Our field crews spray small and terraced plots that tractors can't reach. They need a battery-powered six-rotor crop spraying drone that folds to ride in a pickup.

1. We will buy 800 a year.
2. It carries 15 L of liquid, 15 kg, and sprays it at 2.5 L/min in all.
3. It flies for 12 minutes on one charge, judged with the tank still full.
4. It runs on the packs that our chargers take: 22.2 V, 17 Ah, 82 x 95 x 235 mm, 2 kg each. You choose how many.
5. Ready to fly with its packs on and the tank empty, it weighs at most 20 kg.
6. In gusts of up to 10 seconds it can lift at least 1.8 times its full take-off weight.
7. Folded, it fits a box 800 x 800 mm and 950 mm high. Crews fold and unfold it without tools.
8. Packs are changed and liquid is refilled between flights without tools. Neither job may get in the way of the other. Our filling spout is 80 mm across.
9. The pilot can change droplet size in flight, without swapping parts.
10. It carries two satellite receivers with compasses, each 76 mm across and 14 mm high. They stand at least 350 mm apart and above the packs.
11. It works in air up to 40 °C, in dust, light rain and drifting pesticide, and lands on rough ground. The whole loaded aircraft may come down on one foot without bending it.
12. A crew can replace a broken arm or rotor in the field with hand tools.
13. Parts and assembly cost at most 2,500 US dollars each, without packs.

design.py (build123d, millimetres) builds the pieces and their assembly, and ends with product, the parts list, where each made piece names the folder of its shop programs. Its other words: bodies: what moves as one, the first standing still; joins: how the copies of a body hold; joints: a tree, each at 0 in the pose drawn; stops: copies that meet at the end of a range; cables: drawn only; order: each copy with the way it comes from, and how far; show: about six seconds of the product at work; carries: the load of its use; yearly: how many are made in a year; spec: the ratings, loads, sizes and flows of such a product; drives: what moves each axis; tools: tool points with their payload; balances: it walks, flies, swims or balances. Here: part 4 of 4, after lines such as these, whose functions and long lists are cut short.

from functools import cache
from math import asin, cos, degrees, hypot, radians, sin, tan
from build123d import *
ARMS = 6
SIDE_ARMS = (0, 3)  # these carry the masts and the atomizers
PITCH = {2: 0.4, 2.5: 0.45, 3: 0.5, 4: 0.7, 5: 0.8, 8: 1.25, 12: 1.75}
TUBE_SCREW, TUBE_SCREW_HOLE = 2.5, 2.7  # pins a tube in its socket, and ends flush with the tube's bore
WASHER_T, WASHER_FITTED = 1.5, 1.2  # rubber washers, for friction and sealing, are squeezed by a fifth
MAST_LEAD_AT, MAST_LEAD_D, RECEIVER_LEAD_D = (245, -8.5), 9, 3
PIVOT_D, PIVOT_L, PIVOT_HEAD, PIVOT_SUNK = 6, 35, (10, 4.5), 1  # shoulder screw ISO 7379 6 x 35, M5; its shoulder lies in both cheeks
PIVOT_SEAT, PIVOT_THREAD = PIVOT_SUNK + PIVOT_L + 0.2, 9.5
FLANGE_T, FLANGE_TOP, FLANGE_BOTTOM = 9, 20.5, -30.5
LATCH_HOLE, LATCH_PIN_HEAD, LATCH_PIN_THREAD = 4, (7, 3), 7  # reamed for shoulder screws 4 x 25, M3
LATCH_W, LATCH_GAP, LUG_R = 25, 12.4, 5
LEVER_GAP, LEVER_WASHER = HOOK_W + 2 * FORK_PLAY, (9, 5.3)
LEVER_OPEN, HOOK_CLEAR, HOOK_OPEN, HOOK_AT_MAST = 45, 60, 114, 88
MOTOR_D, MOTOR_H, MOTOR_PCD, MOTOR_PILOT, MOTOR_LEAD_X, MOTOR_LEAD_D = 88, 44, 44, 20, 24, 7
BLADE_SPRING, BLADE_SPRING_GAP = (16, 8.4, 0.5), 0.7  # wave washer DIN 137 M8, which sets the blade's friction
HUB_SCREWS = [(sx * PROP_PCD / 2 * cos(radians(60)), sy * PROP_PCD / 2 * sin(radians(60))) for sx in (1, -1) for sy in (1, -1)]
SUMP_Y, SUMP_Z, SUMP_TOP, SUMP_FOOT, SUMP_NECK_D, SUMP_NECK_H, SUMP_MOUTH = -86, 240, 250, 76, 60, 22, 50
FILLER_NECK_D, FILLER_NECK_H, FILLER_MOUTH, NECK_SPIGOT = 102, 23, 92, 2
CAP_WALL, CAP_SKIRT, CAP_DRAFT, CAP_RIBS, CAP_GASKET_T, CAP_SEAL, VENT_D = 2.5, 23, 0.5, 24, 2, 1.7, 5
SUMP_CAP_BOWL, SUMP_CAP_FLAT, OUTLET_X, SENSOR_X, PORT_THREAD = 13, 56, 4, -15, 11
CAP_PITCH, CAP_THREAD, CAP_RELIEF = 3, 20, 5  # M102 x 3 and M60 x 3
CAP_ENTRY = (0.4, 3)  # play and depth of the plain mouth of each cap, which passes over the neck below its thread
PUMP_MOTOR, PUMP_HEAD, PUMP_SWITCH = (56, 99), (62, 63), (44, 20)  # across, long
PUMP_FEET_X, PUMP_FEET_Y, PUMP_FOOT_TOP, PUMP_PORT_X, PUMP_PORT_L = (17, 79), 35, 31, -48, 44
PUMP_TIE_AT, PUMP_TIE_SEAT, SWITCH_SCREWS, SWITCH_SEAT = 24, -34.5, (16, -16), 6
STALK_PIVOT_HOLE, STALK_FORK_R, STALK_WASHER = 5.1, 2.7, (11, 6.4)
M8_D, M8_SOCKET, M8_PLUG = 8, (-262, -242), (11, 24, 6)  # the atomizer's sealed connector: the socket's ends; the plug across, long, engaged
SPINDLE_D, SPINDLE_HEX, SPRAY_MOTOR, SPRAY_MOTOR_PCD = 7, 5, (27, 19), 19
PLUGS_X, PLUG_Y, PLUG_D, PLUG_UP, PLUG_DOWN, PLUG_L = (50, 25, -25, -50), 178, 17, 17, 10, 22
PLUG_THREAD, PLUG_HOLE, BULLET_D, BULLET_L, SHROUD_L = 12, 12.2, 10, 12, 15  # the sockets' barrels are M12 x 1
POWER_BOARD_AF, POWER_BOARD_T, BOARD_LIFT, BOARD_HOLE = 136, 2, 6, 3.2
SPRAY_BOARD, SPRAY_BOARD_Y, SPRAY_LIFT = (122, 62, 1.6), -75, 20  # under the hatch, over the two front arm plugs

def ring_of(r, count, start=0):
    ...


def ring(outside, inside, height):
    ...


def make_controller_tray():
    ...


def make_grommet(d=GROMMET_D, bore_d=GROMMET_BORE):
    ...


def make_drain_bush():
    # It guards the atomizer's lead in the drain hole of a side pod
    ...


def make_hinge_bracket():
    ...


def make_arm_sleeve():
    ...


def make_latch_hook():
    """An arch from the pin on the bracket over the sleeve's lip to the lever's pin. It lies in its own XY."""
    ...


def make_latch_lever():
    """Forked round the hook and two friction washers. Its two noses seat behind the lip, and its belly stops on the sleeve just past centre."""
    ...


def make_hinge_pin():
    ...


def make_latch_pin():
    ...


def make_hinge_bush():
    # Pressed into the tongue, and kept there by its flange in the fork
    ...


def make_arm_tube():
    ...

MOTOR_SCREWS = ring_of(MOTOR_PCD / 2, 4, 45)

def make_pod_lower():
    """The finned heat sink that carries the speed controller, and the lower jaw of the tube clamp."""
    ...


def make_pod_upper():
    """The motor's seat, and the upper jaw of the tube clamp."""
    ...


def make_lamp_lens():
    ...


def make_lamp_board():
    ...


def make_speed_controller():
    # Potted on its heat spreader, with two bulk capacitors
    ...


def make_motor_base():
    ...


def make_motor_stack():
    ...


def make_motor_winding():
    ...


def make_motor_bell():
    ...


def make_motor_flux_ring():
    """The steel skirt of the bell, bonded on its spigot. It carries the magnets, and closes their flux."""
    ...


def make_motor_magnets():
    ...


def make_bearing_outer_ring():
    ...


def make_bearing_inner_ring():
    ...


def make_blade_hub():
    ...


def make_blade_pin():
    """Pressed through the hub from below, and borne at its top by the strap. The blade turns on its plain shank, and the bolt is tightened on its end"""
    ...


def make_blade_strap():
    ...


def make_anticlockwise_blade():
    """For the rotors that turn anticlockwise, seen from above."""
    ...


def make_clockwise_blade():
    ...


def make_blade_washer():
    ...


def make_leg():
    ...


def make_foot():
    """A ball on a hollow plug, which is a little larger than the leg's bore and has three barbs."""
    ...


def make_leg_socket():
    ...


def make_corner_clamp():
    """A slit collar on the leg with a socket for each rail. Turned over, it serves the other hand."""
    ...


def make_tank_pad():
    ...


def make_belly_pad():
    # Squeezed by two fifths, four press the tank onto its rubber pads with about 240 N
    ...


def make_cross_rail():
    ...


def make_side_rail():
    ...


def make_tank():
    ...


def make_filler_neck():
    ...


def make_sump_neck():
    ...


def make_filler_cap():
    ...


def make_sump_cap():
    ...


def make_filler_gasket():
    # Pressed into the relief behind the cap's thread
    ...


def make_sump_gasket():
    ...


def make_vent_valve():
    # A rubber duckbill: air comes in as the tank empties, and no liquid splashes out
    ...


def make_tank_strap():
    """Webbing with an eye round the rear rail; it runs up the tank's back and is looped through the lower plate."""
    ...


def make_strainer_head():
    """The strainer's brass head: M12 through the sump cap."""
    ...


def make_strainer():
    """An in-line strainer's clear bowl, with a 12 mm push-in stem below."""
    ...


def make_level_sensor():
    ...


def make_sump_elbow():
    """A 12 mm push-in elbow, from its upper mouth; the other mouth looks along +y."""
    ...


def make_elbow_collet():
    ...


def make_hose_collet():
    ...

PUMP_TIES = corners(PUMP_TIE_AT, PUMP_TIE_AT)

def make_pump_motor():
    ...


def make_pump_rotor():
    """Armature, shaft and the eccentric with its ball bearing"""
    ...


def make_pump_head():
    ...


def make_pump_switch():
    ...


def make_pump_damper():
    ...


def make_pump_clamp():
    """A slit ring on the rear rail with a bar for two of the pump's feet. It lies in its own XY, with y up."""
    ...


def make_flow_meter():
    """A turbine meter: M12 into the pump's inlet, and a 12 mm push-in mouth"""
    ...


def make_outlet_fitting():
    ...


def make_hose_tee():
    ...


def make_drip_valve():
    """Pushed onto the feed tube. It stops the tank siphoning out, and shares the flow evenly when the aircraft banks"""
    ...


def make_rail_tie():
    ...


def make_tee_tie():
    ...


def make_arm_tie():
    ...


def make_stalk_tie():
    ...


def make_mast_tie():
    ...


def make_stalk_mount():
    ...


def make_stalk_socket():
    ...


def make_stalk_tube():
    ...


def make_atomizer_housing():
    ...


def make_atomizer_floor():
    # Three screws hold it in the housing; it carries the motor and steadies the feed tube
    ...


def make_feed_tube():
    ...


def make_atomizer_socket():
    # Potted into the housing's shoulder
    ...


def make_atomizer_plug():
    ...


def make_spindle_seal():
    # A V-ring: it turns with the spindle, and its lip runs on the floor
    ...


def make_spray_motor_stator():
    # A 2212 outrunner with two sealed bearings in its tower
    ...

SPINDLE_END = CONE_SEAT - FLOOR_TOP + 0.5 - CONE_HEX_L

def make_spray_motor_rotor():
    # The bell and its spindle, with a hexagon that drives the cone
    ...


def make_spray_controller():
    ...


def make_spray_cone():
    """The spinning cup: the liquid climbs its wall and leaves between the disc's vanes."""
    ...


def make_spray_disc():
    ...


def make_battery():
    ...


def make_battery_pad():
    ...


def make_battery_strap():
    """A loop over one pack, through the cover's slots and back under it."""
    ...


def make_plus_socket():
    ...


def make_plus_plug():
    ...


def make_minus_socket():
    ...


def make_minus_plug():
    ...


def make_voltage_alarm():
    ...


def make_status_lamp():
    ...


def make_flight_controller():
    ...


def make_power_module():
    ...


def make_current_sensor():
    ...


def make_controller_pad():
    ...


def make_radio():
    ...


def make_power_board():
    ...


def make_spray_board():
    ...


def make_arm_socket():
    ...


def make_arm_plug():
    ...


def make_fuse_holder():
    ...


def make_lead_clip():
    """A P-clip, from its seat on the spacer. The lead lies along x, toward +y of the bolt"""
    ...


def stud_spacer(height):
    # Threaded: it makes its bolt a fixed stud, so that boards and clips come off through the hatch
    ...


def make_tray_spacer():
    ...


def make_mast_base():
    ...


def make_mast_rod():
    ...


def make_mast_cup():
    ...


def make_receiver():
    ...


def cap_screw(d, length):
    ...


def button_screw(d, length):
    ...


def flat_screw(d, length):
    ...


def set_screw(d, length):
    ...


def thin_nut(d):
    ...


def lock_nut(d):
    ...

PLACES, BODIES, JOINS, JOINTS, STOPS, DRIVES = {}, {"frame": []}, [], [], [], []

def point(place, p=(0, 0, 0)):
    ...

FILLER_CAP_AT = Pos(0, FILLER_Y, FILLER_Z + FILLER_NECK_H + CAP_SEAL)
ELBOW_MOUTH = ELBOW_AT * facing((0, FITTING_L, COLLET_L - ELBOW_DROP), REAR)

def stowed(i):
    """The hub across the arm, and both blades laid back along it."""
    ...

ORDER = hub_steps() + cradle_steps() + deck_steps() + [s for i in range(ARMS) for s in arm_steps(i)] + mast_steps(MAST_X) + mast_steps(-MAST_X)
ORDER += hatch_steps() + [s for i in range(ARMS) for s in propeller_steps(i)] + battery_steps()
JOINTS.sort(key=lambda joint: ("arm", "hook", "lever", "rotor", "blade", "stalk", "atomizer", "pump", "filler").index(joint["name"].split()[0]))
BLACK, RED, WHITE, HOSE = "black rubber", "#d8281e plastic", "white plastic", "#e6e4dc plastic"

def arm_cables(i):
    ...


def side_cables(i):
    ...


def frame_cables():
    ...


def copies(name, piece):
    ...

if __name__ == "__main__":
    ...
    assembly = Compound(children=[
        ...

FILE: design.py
        *copies("Controller tray", make_controller_tray()),  # Controller tray
        *copies("Grommet", make_grommet()),  # Grommet
        *copies("Lead grommet", make_grommet(MAST_LEAD_D, RECEIVER_LEAD_D)),  # Lead grommet
        *copies("Drain bush", make_drain_bush()),  # Drain bush
        *copies("Hinge bracket", make_hinge_bracket()),  # Hinge bracket
        *copies("Arm sleeve", make_arm_sleeve()),  # Arm sleeve
        *copies("Latch hook", make_latch_hook()),  # Latch hook
        *copies("Latch lever", make_latch_lever()),  # Latch lever
        *copies("Hinge pin", make_hinge_pin()),  # Hinge pin
        *copies("Hinge bush", make_hinge_bush()),  # Hinge bush
        *copies("Arm tube", make_arm_tube()),  # Arm tube
        *copies("Pod lower", make_pod_lower()),  # Pod lower
        *copies("Pod upper", make_pod_upper()),  # Pod upper
        *copies("Lamp lens", make_lamp_lens()),  # Lamp lens
        *copies("Lamp board", make_lamp_board()),  # Lamp board
        *copies("Speed controller", make_speed_controller()),  # Speed controller
        *copies("Motor base", make_motor_base()),  # Motor base
        *copies("Motor stack", make_motor_stack()),  # Motor stack
        *copies("Motor winding", make_motor_winding()),  # Motor winding
        *copies("Motor bell", make_motor_bell()),  # Motor bell
        *copies("Motor flux ring", make_motor_flux_ring()),  # Motor flux ring
        *copies("Motor magnets", make_motor_magnets()),  # Motor magnets
        *copies("Bearing outer ring", make_bearing_outer_ring()),  # Bearing outer ring
        *copies("Bearing inner ring", make_bearing_inner_ring()),  # Bearing inner ring
        *copies("Blade hub", make_blade_hub()),  # Blade hub
        *copies("Blade pin", make_blade_pin()),  # Blade pin
        *copies("Blade strap", make_blade_strap()),  # Blade strap
        *copies("Blade washer", make_blade_washer()),  # Blade washer
        *copies("Blade spring", ring(*BLADE_SPRING)),  # Blade spring
        *copies("Anticlockwise blade", make_anticlockwise_blade()),  # Anticlockwise blade
        *copies("Clockwise blade", make_clockwise_blade()),  # Clockwise blade
        *copies("Leg", make_leg()),  # Leg
        *copies("Foot", make_foot()),  # Foot
        *copies("Leg socket", make_leg_socket()),  # Leg socket
        *copies("Corner clamp", make_corner_clamp()),  # Corner clamp
        *copies("Cross rail", make_cross_rail()),  # Cross rail
        *copies("Side rail", make_side_rail()),  # Side rail
        *copies("Tank pad", make_tank_pad()),  # Tank pad
        *copies("Belly pad", make_belly_pad()),  # Belly pad
        *copies("Tank", make_tank()),  # Tank
        *copies("Filler neck", make_filler_neck()),  # Filler neck
        *copies("Sump neck", make_sump_neck()),  # Sump neck
        *copies("Filler cap", make_filler_cap()),  # Filler cap
        *copies("Sump cap", make_sump_cap()),  # Sump cap
        *copies("Filler gasket", make_filler_gasket()),  # Filler gasket
        *copies("Sump gasket", make_sump_gasket()),  # Sump gasket
        *copies("Vent valve", make_vent_valve()),  # Vent valve
        *copies("Strainer seal", ring(19, 12, WASHER_T)),  # Strainer seal
        *copies("Sensor seal", ring(13, 8, WASHER_T)),  # Sensor seal
        *copies("Strainer nut", thin_nut(12)),  # Strainer nut
        *copies("Sensor nut", thin_nut(8)),  # Sensor nut
        *copies("Tank strap", make_tank_strap()),  # Tank strap
        *copies("Strainer head", make_strainer_head()),  # Strainer head
        *copies("Strainer", make_strainer()),  # Strainer
        *copies("Level sensor", make_level_sensor()),  # Level sensor
        *copies("Sump elbow", make_sump_elbow()),  # Sump elbow
        *copies("Elbow collet", make_elbow_collet()),  # Elbow collet
        *copies("Pump motor", make_pump_motor()),  # Pump motor
        *copies("Pump rotor", make_pump_rotor()),  # Pump rotor
        *copies("Pump head", make_pump_head()),  # Pump head
        *copies("Pump switch", make_pump_switch()),  # Pump switch
        *copies("Pump damper", make_pump_damper()),  # Pump damper
        *copies("Pump clamp", make_pump_clamp()),  # Pump clamp
        *copies("Flow meter", make_flow_meter()),  # Flow meter
        *copies("Meter collet", make_elbow_collet()),  # Meter collet
        *copies("Outlet fitting", make_outlet_fitting()),  # Outlet fitting
        *copies("Outlet collet", make_hose_collet()),  # Outlet collet
        *copies("Hose tee", make_hose_tee()),  # Hose tee
        *copies("Tee collet", make_hose_collet()),  # Tee collet
        *copies("Rail tie", make_rail_tie()),  # Rail tie
        *copies("Tee tie", make_tee_tie()),  # Tee tie
        *copies("Arm tie", make_arm_tie()),  # Arm tie
        *copies("Stalk tie", make_stalk_tie()),  # Stalk tie
        *copies("Mast tie", make_mast_tie()),  # Mast tie
        *copies("Stalk mount", make_stalk_mount()),  # Stalk mount
        *copies("Stalk socket", make_stalk_socket()),  # Stalk socket
        *copies("Stalk tube", make_stalk_tube()),  # Stalk tube
        *copies("Atomizer housing", make_atomizer_housing()),  # Atomizer housing
        *copies("Atomizer floor", make_atomizer_floor()),  # Atomizer floor
        *copies("Drip valve", make_drip_valve()),  # Drip valve
        *copies("Feed tube", make_feed_tube()),  # Feed tube
        *copies("Atomizer socket", make_atomizer_socket()),  # Atomizer socket
        *copies("Atomizer plug", make_atomizer_plug()),  # Atomizer plug
        *copies("Spindle seal", make_spindle_seal()),  # Spindle seal
        *copies("Spray motor stator", make_spray_motor_stator()),  # Spray motor stator
        *copies("Spray motor rotor", make_spray_motor_rotor()),  # Spray motor rotor
        *copies("Spray controller", make_spray_controller()),  # Spray controller
        *copies("Red cone", make_spray_cone()),  # Red cone
        *copies("Purple cone", make_spray_cone()),  # Purple cone
        *copies("Spray disc", make_spray_disc()),  # Spray disc
        *copies("Battery", make_battery()),  # Battery
        *copies("Battery pad", make_battery_pad()),  # Battery pad
        *copies("Battery strap", make_battery_strap()),  # Battery strap
        *copies("Voltage alarm", make_voltage_alarm()),  # Voltage alarm
        *copies("Plus socket", make_plus_socket()),  # Plus socket
        *copies("Minus socket", make_minus_socket()),  # Minus socket
        *copies("Plus plug", make_plus_plug()),  # Plus plug
        *copies("Minus plug", make_minus_plug()),  # Minus plug
        *copies("Panel nut", thin_nut(PLUG_THREAD)),  # Panel nut
        *copies("Status lamp", make_status_lamp()),  # Status lamp
        *copies("Flight controller", make_flight_controller()),  # Flight controller
        *copies("Controller pad", make_controller_pad()),  # Controller pad
        *copies("Radio", make_radio()),  # Radio
        *copies("Fuse holder", make_fuse_holder()),  # Fuse holder
        *copies("Current sensor", make_current_sensor()),  # Current sensor
        *copies("Power module", make_power_module()),  # Power module
        *copies("Power board", make_power_board()),  # Power board
        *copies("Spray board", make_spray_board()),  # Spray board
        *copies("Arm socket", make_arm_socket()),  # Arm socket
        *copies("Arm plug", make_arm_plug()),  # Arm plug
        *copies("Lead clip", make_lead_clip()),  # Lead clip
        *copies("Board spacer", stud_spacer(BOARD_LIFT)),  # Board spacer
        *copies("Tall spacer", stud_spacer(SPRAY_LIFT)),  # Tall spacer
        *copies("Tray spacer", make_tray_spacer()),  # Tray spacer
        *copies("Mast base", make_mast_base()),  # Mast base
        *copies("Mast rod", make_mast_rod()),  # Mast rod
        *copies("Mast cup", make_mast_cup()),  # Mast cup
        *copies("Receiver", make_receiver()),  # Receiver
        *copies("Plate screw", flat_screw(3, 8)),  # Plate screw
        *copies("Cover screw", flat_screw(3, 12)),  # Cover screw
        *copies("Board bolt", flat_screw(3, 16)),  # Board bolt
        *copies("Stack bolt", flat_screw(3, 30)),  # Stack bolt
        *copies("Floor screw", flat_screw(2, 6)),  # Floor screw
        *copies("Stop screw", set_screw(5, FLANGE_T - 1)),  # Stop screw
        *copies("Tube screw", button_screw(TUBE_SCREW, 4)),  # Tube screw
        *copies("Socket screw", button_screw(3, 8)),  # Socket screw
        *copies("Motor screw", button_screw(4, 10)),  # Motor screw
        *copies("Blade bolt", button_screw(5, 12)),  # Blade bolt
        *copies("Disc screw", cap_screw(2, 8)),  # Disc screw
        *copies("Cone screw", cap_screw(3, 10)),  # Cone screw
        *copies("Clamp screw", cap_screw(3, 12)),  # Clamp screw
        *copies("Pod screw", cap_screw(3, 16)),  # Pod screw
        *copies("Pump clamp screw", cap_screw(3, 16)),  # Pump clamp screw
        *copies("Cross bolt", cap_screw(3, 30)),  # Cross bolt
        *copies("Stalk screw", cap_screw(4, 10)),  # Stalk screw
        *copies("Pump screw", cap_screw(4, 12)),  # Pump screw
        *copies("Corner screw", cap_screw(4, 12)),  # Corner screw
        *copies("Stalk pivot", cap_screw(5, 30)),  # Stalk pivot
        *copies("Latch pin", make_latch_pin()),  # Latch pin
        *copies("Leg bolt", cap_screw(4, 35)),  # Leg bolt
        *copies("Pump head screw", cap_screw(4, 40)),  # Pump head screw
        *copies("Small lock nut", lock_nut(3)),  # Small lock nut
        *copies("Lock nut", lock_nut(4)),  # Lock nut
        *copies("Large lock nut", lock_nut(5)),  # Large lock nut
        *copies("Cone washer", ring(7, 3.2, 0.5)),  # Cone washer
        *copies("Stalk washer", ring(*STALK_WASHER, WASHER_T)),  # Stalk washer
        *copies("Lever washer", ring(*LEVER_WASHER, WASHER_T)),  # Lever washer
    ])


# ================================================================ product
def made(folder, material, finish, **more):
    return {"folder": folder, "material": material, "finish": finish, **more}


def bought(name, finish, material, grams, **more):
    return {"bought": name, "finish": finish, "material": material, "grams": grams, **more}


def stainless(name):
    return {"bought": name, "finish": "stainless steel", "material": "stainless steel 304"}


def thread(d, start, end, male=False, pitch=None):
    return {"male": male, "d": d, "pitch": pitch or PITCH[d], "from": list(start), "to": list(end)}


LAMINATE, ALLOY, CARBON, ANODISED, GREY = "phenolic laminate", "aluminium 6061-T6", "#1b1b1c plastic", "#141414 anodised", "#86837f anodised"
CLEAR_COAT = "#bdb9b5 anodised"
MOTOR = "brushless outrunner motor 8120, 100 rpm/V, 44.4 V, 54 A, with N42SH magnets and two sealed 6901 ball bearings"
SPRAY_DRIVE = "brushless outrunner motor 2212, 340 rpm/V, 44.4 V, 80 W, long shaft"
PUMP = "diaphragm pump with brushed motor, 12 V 36 W, 3.5 L/min, 5 bar, with pressure switch"
PACK = "lithium polymer battery pack 6S 22.2 V 17 Ah, with protection board and thermistor"
STRAINER = "in-line strainer, 50 mesh stainless, brass M12 head, clear bowl with 12 mm stem"
BULLET = "shrouded 10 mm bullet {}, 250 A, 400 A for 30 s"
ELBOW, METER, OUTLET, TEE = "push-in elbow 12 mm", "turbine flow meter 5 V, 0.3 to 6 L/min, M12 with O-ring", "push-in fitting M12 with O-ring to 8 mm", "push-in tee 8 mm"
BLUE, YELLOW, PAINTED, PA = "#2a56c4 plastic", "#e8d800 plastic", "#141414 paint", "PA6"

PIECES = {
    "Lower plate": made("lower_plate", LAMINATE, CARBON),
    "Upper plate": made("upper_plate", LAMINATE, CARBON),
    "Deck cover": made("deck_cover", LAMINATE, CARBON),
    "Strap tunnel": made("strap_tunnel", LAMINATE, CARBON),
    "Cover shim": bought("nylon spacer 3.2 x 6 x 1", WHITE, PA, 0.03),
    "Cover gasket": made("cover_gasket", "foam", BLACK),
    "Side wall": made("side_wall", LAMINATE, CARBON),
    "Rear wall": made("rear_wall", LAMINATE, CARBON),
    "Hub post": made("hub_post", ALLOY, CLEAR_COAT),
    "Controller tray": made("controller_tray", LAMINATE, CARBON),
    "Grommet": bought("slit rubber grommet for a 14 mm hole", BLACK, "rubber", 1.2),
    "Lead grommet": bought("slit rubber grommet for a 9 mm hole", BLACK, "rubber", 0.5),
    "Drain bush": bought("rubber cable bush for a 7 mm hole", BLACK, "rubber", 0.2),
    "Hinge bracket": made("hinge_bracket", ALLOY, "#55524f anodised"),
    "Arm sleeve": made("arm_sleeve", ALLOY, CLEAR_COAT),
    "Latch hook": made("latch_hook", ALLOY, GREY),
    "Latch lever": made("latch_lever", ALLOY, GREY),
    "Hinge pin": bought("shoulder screw ISO 7379 6 x 35, M5", "stainless steel", "stainless steel 304", 12, threads=[thread(5, (0, 0, -PIVOT_L), (0, 0, -PIVOT_L - PIVOT_THREAD), True)]),
    "Hinge bush": bought("flanged plain bush 6 x 8 x 8", "dark grey plastic", PA, 0.3),
    "Arm tube": made("arm_tube", LAMINATE, CARBON),
    "Pod lower": made("pod_lower", "aluminium A380", PAINTED),
    "Pod upper": made("pod_upper", "aluminium A380", PAINTED),
    "Lamp lens": made("lamp_lens", "PC", "#4dff9a plastic"),
    "Lamp board": made("lamp_board", "FR4", "white plastic"),
    "Speed controller": bought("potted speed controller 14S, 80 A", "#23262b plastic", ALLOY, 60),
    "Motor base": bought(MOTOR, ANODISED, ALLOY, 88, threads=[thread(4, (x, y, 0), (x, y, 9)) for x, y in MOTOR_SCREWS]),
    "Motor stack": bought(MOTOR, "steel", "electrical steel M270-35A", 250),
    "Motor winding": bought(MOTOR, "copper", "copper", 120),
    "Motor bell": bought(MOTOR, ANODISED, ALLOY, 90, threads=[thread(3, (x, y, MOTOR_H), (x, y, MOTOR_H - 7)) for x, y in HUB_SCREWS]),
    "Motor flux ring": bought(MOTOR, PAINTED, "steel DC01", 89),
    "Motor magnets": bought(MOTOR, "chrome", "sintered steel", 49),
    "Bearing outer ring": bought(MOTOR, "steel", "bearing steel 100Cr6", 7),
    "Bearing inner ring": bought(MOTOR, "steel", "bearing steel 100Cr6", 4),
    "Blade hub": made("blade_hub", ALLOY, ANODISED),
    "Blade pin": made("blade_pin", "stainless steel 303", "stainless steel"),  # a blade pulls 1.9 kN at 4200 rpm: 95 MPa in the pin, 26 MPa on the root's bore
    "Blade strap": made("blade_strap", ALLOY, ANODISED),
    "Blade washer": made("blade_washer", "PET", "black plastic"),
    "Blade spring": {"bought": "DIN137 M8", "finish": "stainless steel"},
    "Anticlockwise blade": bought("carbon composite folding propeller blade 29 x 11, anticlockwise", "#1e1e1e plastic", "PA6-GF30", 62),
    "Clockwise blade": bought("carbon composite folding propeller blade 29 x 11, clockwise", "#1e1e1e plastic", "PA6-GF30", 62),
    "Leg": made("leg", ALLOY, ANODISED),
    "Foot": made("foot", "rubber EPDM", BLACK),
    "Leg socket": made("leg_socket", ALLOY, ANODISED),
    "Corner clamp": made("corner_clamp", ALLOY, ANODISED),
    "Cross rail": made("cross_rail", ALLOY, ANODISED),
    "Side rail": made("side_rail", ALLOY, ANODISED),
    "Tank pad": made("tank_pad", "rubber EPDM", BLACK),
    "Belly pad": made("belly_pad", "foam", BLACK),
    "Tank": made("tank", "HDPE", YELLOW),  # 15 L fill it to 42 mm under the filler's neck
    "Filler neck": bought("spin-weld tank neck, 102 mm thread", YELLOW, "HDPE", 34, threads=[thread(FILLER_NECK_D, (0, 0, FILLER_NECK_H), (0, 0, FILLER_NECK_H - CAP_THREAD), True, CAP_PITCH)]),
    "Sump neck": bought("spin-weld tank neck, 60 mm thread", YELLOW, "HDPE", 19, threads=[thread(SUMP_NECK_D, (0, 0, SUMP_NECK_H), (0, 0, SUMP_NECK_H - CAP_THREAD), True, CAP_PITCH)]),
    "Filler cap": made("filler_cap", "PP", WHITE, threads=[thread(FILLER_NECK_D, (0, 0, CAP_ENTRY[1] - CAP_SKIRT), (0, 0, -CAP_RELIEF), pitch=CAP_PITCH)]),
    "Sump cap": made("sump_cap", "PP", WHITE, threads=[thread(SUMP_NECK_D, (0, 0, CAP_ENTRY[1] - CAP_SKIRT), (0, 0, -CAP_RELIEF), pitch=CAP_PITCH)]),
    "Filler gasket": made("filler_gasket", "rubber EPDM", BLACK),
    "Sump gasket": made("sump_gasket", "rubber EPDM", BLACK),
    "Vent valve": bought("duckbill vent valve for a 5 mm hole, EPDM", WHITE, "rubber EPDM", 0.2),
    "Strainer seal": bought("EPDM sealing washer 12 x 19 x 1.5", BLACK, "rubber EPDM", 0.3),
    "Sensor seal": bought("EPDM sealing washer 8 x 13 x 1.5", BLACK, "rubber EPDM", 0.2),
    "Strainer nut": stainless("ISO4035 M12"),
    "Sensor nut": stainless("ISO4035 M8"),
    "Tank strap": bought("hook-and-loop webbing strap 18 x 400", "#111111 plastic", "fabric", 7, flexible=True),
    "Strainer head": bought(STRAINER, "chrome", "brass C360", 18, threads=[thread(12, (0, 0, 0), (0, 0, PORT_THREAD), True)]),
    "Strainer": bought(STRAINER, "#e6e4dc plastic", "PP", 8),

    "Level sensor": bought("liquid level sensor 5 V, M8", "brass", "brass C360", 22, threads=[thread(8, (0, 0, 0), (0, 0, PORT_THREAD), True)]),
    "Sump elbow": bought(ELBOW, "black plastic", PA, 16),
    "Elbow collet": bought(ELBOW, BLUE, "acetal (POM)", 1.4),
    "Pump motor": bought(PUMP, "#1c1c20 paint", "steel DC01", 245, threads=[thread(4, (0, y, z), (6, y, z)) for y, z in PUMP_TIES]),
    "Pump rotor": bought(PUMP, "copper", "steel C45", 150),
    "Pump head": bought(PUMP, "#d9d6c8 plastic", PA, 130, threads=[thread(12, (PUMP_PORT_X, s * PUMP_PORT_L, 0), (PUMP_PORT_X, s * (PUMP_PORT_L - 12), 0)) for s in (1, -1)]
                        + [thread(3, (-PUMP_HEAD[1], 0, z), (8 - PUMP_HEAD[1], 0, z)) for z in SWITCH_SCREWS]),
    "Pump switch": bought(PUMP, "black plastic", PA, 20),
    "Pump damper": bought("rubber damping washer 4 x 11 x 3 with steel sleeve", BLACK, "rubber", 0.5),
    "Pump clamp": made("pump_clamp", ALLOY, ANODISED),
    "Flow meter": bought(METER, WHITE, "acetal (POM)", 30, threads=[thread(12, (0, 0, 0), (0, 0, -9), True)]),
    "Meter collet": bought(METER, BLUE, "acetal (POM)", 1.4),
    "Outlet fitting": bought(OUTLET, "black plastic", PA, 9, threads=[thread(12, (0, 0, 0), (0, 0, -9), True)]),
    "Outlet collet": bought(OUTLET, BLUE, "acetal (POM)", 1),
    "Hose tee": bought(TEE, "black plastic", PA, 8),
    "Tee collet": bought(TEE, BLUE, "acetal (POM)", 1),
    "Rail tie": bought("cable tie 3.6 x 100", "black plastic", PA, 0.4, flexible=True),
    "Tee tie": bought("cable tie 3.6 x 140", "black plastic", PA, 0.5, flexible=True),
    "Arm tie": bought("cable tie 3.6 x 200", "black plastic", PA, 0.7, flexible=True),
    "Stalk tie": bought("cable tie 3.6 x 120", "black plastic", PA, 0.4, flexible=True),
    "Mast tie": bought("cable tie 3.6 x 80", "black plastic", PA, 0.2, flexible=True),
    "Stalk mount": made("stalk_mount", ALLOY, ANODISED),
    "Stalk socket": made("stalk_socket", ALLOY, ANODISED),
    "Stalk tube": made("stalk_tube", LAMINATE, CARBON),
    "Atomizer housing": made("atomizer_housing", ALLOY, ANODISED),
    "Atomizer floor": made("atomizer_floor", ALLOY, ANODISED),
    "Drip valve": bought("anti-drip check valve, opens at 0.3 bar, push-in 8 to 6 mm", HOSE, "acetal (POM)", 6),
    "Feed tube": made("feed_tube", "stainless steel 316", "stainless steel"),
    "Atomizer socket": bought("sealed M8 socket, 3 poles, 60 V 4 A, keyed", "black plastic", PA, 3, threads=[thread(M8_D, (0, 0, 0), (0, 0, -M8_PLUG[2]), True, 1)]),
    "Atomizer plug": bought("sealed M8 plug, 3 poles, 60 V 4 A, keyed", "black plastic", PA, 4, threads=[thread(M8_D, (0, 0, -M8_PLUG[2]), (0, 0, 0), pitch=1)]),
    "Spindle seal": bought("V-ring VA 7, FKM", BLACK, "rubber FKM", 0.2),
    "Spray motor stator": bought(SPRAY_DRIVE, "copper", ALLOY, 30, threads=[thread(3, (x, y, 0), (x, y, 5)) for x, y in ring_of(SPRAY_MOTOR_PCD / 2, 2, 90)]),
    "Spray motor rotor": bought(SPRAY_DRIVE, "stainless steel", "stainless steel 304", 30, threads=[thread(3, (0, 0, SPINDLE_END), (0, 0, SPINDLE_END + 10))]),
    "Spray controller": bought("potted speed controller 12S, 3 A", "#23262b plastic", "FR4", 6),
    "Red cone": made("spray_cone", ALLOY, "#a81c14 anodised"),
    "Purple cone": made("spray_cone", ALLOY, "#7a2478 anodised"),
    "Spray disc": made("spray_disc", "acetal (POM)", "black plastic"),
    "Battery": bought(PACK, "#6d7074 plastic", "ABS", 1996),
    "Battery pad": bought(PACK, "#101010 plastic", "ABS", 2),
    "Battery strap": bought("hook-and-loop webbing strap 22 x 450", "#111111 plastic", "fabric", 9, flexible=True),
    "Voltage alarm": bought("cell voltage alarm, 1 to 8 cells", WHITE, "FR4", 9),
    "Plus socket": bought(BULLET.format("panel socket, male, red"), RED, PA, 14, threads=[thread(PLUG_THREAD, (0, 0, 0), (0, 0, -PLUG_DOWN), True, 1)]),
    "Minus socket": bought(BULLET.format("panel socket, female, black"), "black plastic", PA, 12, threads=[thread(PLUG_THREAD, (0, 0, 0), (0, 0, -PLUG_DOWN), True, 1)]),
    "Plus plug": bought(BULLET.format("plug, female, anti-spark, red"), RED, PA, 13),
    "Minus plug": bought(BULLET.format("plug, male, black"), "black plastic", PA, 15),
    "Panel nut": bought("nylon panel nut M12 x 1", "black plastic", PA, 1.1, threads=[thread(PLUG_THREAD, (0, 0, 0), (0, 0, PLUG_THREAD / 2), pitch=1)]),
    "Status lamp": bought("status lamp module 5 V 1 W", "black plastic", "ABS", 12),
    "Flight controller": bought("flight controller 5 V 2 W with inertial unit and barometer", "#b3261e anodised", ALLOY, 60),
    "Controller pad": made("controller_pad", "foam", "dark grey plastic"),
    "Radio": bought("radio receiver and data link 5 V 1 W", "black plastic", "ABS", 25),
    "Fuse holder": bought("covered holder with a bolt-down MEGA fuse 250 A 70 V", "black plastic", PA, 60),
    "Current sensor": bought("Hall current sensor 400 A, 5 V", "#23262b plastic", PA, 14),
    "Power module": bought("flight controller power module, 11 to 60 V in, 5 V 3 A out, with voltage and current input", "#b3261e anodised", ALLOY, 25),
    "Power board": made("power_board", "FR4", "green plastic"),
    "Spray board": made("spray_board", "FR4", "green plastic"),
    "Arm socket": bought("XT60PW board socket 60 A", "#e3b505 plastic", PA, 4),
    "Arm plug": bought("XT60 plug 60 A", "#e3b505 plastic", PA, 4),
    "Lead clip": bought("nylon P-clip for an 8 mm cable, M3", "black plastic", PA, 0.7),
    "Board spacer": bought("threaded nylon hexagon spacer M3 x 6", WHITE, PA, 0.15, threads=[thread(3, (0, 0, 0), (0, 0, BOARD_LIFT))]),
    "Tall spacer": bought("threaded nylon hexagon spacer M3 x 20", WHITE, PA, 0.5, threads=[thread(3, (0, 0, 0), (0, 0, SPRAY_LIFT))]),
    "Tray spacer": bought("nylon spacer 3.2 x 6 x 12", WHITE, PA, 0.3),
    "Mast base": made("mast_base", ALLOY, ANODISED),
    "Mast rod": made("mast_rod", LAMINATE, "#8d7a5c plastic"),
    "Mast cup": made("mast_cup", ALLOY, ANODISED),
    "Receiver": bought("satellite receiver with compass 5 V 0.5 W", "#ececec plastic", "ASA", 42),
    "Plate screw": stainless("ISO10642 M3x8"),
    "Cover screw": stainless("ISO10642 M3x12"),
    "Board bolt": stainless("ISO10642 M3x16"),
    "Stack bolt": stainless("ISO10642 M3x30"),
    "Floor screw": stainless("ISO10642 M2x6"),
    "Stop screw": bought("set screw ISO 4026 M5 x 8 with nylon locking patch", "stainless steel", "stainless steel 304", 0.9, threads=[thread(5, (0, 0, 0), (0, 0, 1 - FLANGE_T), True)]),
    "Tube screw": stainless("ISO7380 M2.5x4"),
    "Socket screw": stainless("ISO7380 M3x8"),
    "Motor screw": stainless("ISO7380 M4x10"),
    "Blade bolt": {"bought": "ISO7380 M5x12", "finish": "blackened steel"},
    "Disc screw": stainless("ISO4762 M2x8"),
    "Cone screw": stainless("ISO4762 M3x10"),
    "Clamp screw": stainless("ISO4762 M3x12"),
    "Pod screw": stainless("ISO4762 M3x16"),  # tightened crosswise to 0.5 N m
    "Pump clamp screw": stainless("ISO4762 M3x16"),
    "Cross bolt": stainless("ISO4762 M3x30"),
    "Stalk screw": stainless("ISO4762 M4x10"),
    "Pump screw": stainless("ISO4762 M4x12"),
    "Corner screw": stainless("ISO4762 M4x12"),
    "Stalk pivot": stainless("ISO4762 M5x30"),
    "Latch pin": bought("shoulder screw 4 x 25, M3", "stainless steel", "stainless steel 304", 3.6, threads=[thread(3, (0, 0, -LATCH_W), (0, 0, -LATCH_W - LATCH_PIN_THREAD), True)]),
    "Leg bolt": stainless("ISO4762 M4x35"),
    "Pump head screw": stainless("ISO4762 M4x40"),
    "Small lock nut": stainless("ISO10511 M3"),
    "Lock nut": stainless("ISO10511 M4"),
    "Large lock nut": stainless("ISO7040 M5"),
    "Cone washer": stainless("ISO7089 M3"),
    "Stalk washer": bought("polyurethane friction washer 6.4 x 11 x 1.5, 90 Shore A", BLACK, "TPE", 0.1),  # two hold 2.2 N m; the folded stalk asks 0.8
    "Lever washer": bought("rubber friction washer 5.3 x 9 x 1.5, 70 Shore A", BLACK, "rubber", 0.1),  # two hold 0.3 N m; shaken at 10 g, the lever asks 0.05
}
SPRAYING = {**{f"rotor {i + 1}": 8 * 360 + stowed(i)[f"rotor {i + 1}"] for i in range(ARMS)}, "atomizer 1": 5400, "atomizer 2": 5400, "pump": 3600}
BLADES_IN = {name: angle for i in range(ARMS) for name, angle in stowed(i).items() if "blade" in name}


def every(joint, value):
    return {f"{joint} {i + 1}": value for i in range(ARMS)}


product = {
    "name": "Folding 15 L crop spraying hexacopter",
    "yearly": 800,
    "pieces": PIECES,
    "bodies": BODIES,
    "joins": JOINS,
    "joints": JOINTS,
    "stops": STOPS,
    "drives": DRIVES,
    "tools": [{"on": "Tank-1", "at": [0, 0, 370], "payload_kg": 15}],
    "balances": True,
    "carries": [{"on": ["Tank-1"], "newtons": 150}],
    # 44.4 V: two 6S 17 Ah packs in series, by four shrouded bullet plugs (250 A, 400 A for 30 s; plus and minus of opposite gender) and 6 AWG silicone leads to the power board.
    #   The 250 A fuse and the current sensor lie in the link between the two middle sockets, so that every loop through a pack is fused.
    #   Loaded hover draws 90 A. Six motors at their peak draw 324 A, which plugs, leads and board bear, and the fuse for over two minutes; after 20 s the flight controller holds 250 A.
    #   Each rotor motor (54 A): its own speed controller (80 A), by an XT60 plug and a 12 AWG pair in a braided sleeve, clipped behind the plug, through hinge and tube; three phase leads up into the motor.
    #   Each speed controller: a signal pair from the flight controller; it feeds its pod's lamp board with 5 V. There are no brakes or encoders.
    #   Spray board (7.2 A at most): through a 10 A fuse on the power board. It passes 44.4 V, by a 4 A fuse each, and a speed signal on to each atomizer (2.9 A at most), whose controller
    #   is in its housing, by a three-core lead through the arm, out of the drain hole and down the stalk to a sealed plug.
    # 5 V, 3 A: the power module, through a 3 A fuse of its own on the power board. It feeds only the flight controller, and through it both receivers, the radio, the status lamp and the current sensor.
    #   The spray board shares no supply with it: their lead carries ground and two signals, through resistors.
    # 12 V, 5 A: the spray board's step-down converter, behind a 3 A fuse. Pump (3 A): its transistor there, by the lead down the right rear leg.
    #   A shunt lets the board chop the pump's current: at a start or jam its 8.3 A take 7.1 V, which is 4.9 A from the converter.
    # 5 V, 0.1 A: the spray board's regulator, for its own controller and, through a resettable fuse, the flow meter and level sensor, by leads down the left legs.
    # There is no stop button: the radio disarms the motors, and pulling the battery plugs cuts the drives.
    # Leads of several cores are drawn as one sleeve, without their small plugs, and the hoses are listed here too
    "cables": [c for i in range(ARMS) for c in arm_cables(i)] + [c for i in SIDE_ARMS for c in side_cables(i)] + frame_cables(),
    "order": ORDER,
    "show": [
        {"light": True, "seconds": 0.3},
        {"move": SPRAYING, "seconds": 3, "steady": True},
        {"move": {**BLADES_IN, "stalk 1": 90, "stalk 2": 90, **every("lever", LEVER_OPEN)}, "seconds": 1},
        {"move": every("hook", HOOK_CLEAR), "seconds": 0.4},
        {"move": every("arm", 60), "seconds": 1.3},
    ],
    "spec": {
        "grams": 13500 + 2 * 2000,
        "volts": 44.4,
        "watts": 4000,
        "run_hours": 0.2,
        "loads": [{"on": "Pod upper-2", "newtons": 120, "way": [0, 0, 1]}],  # one rotor's full thrust
        "flows": [{"of": "water", "bar": 0.03, "in": point(FILLER_CAP_AT, (0, 0, -10)), "out": point(ELBOW_MOUTH), "bore": 7}],
    },
}
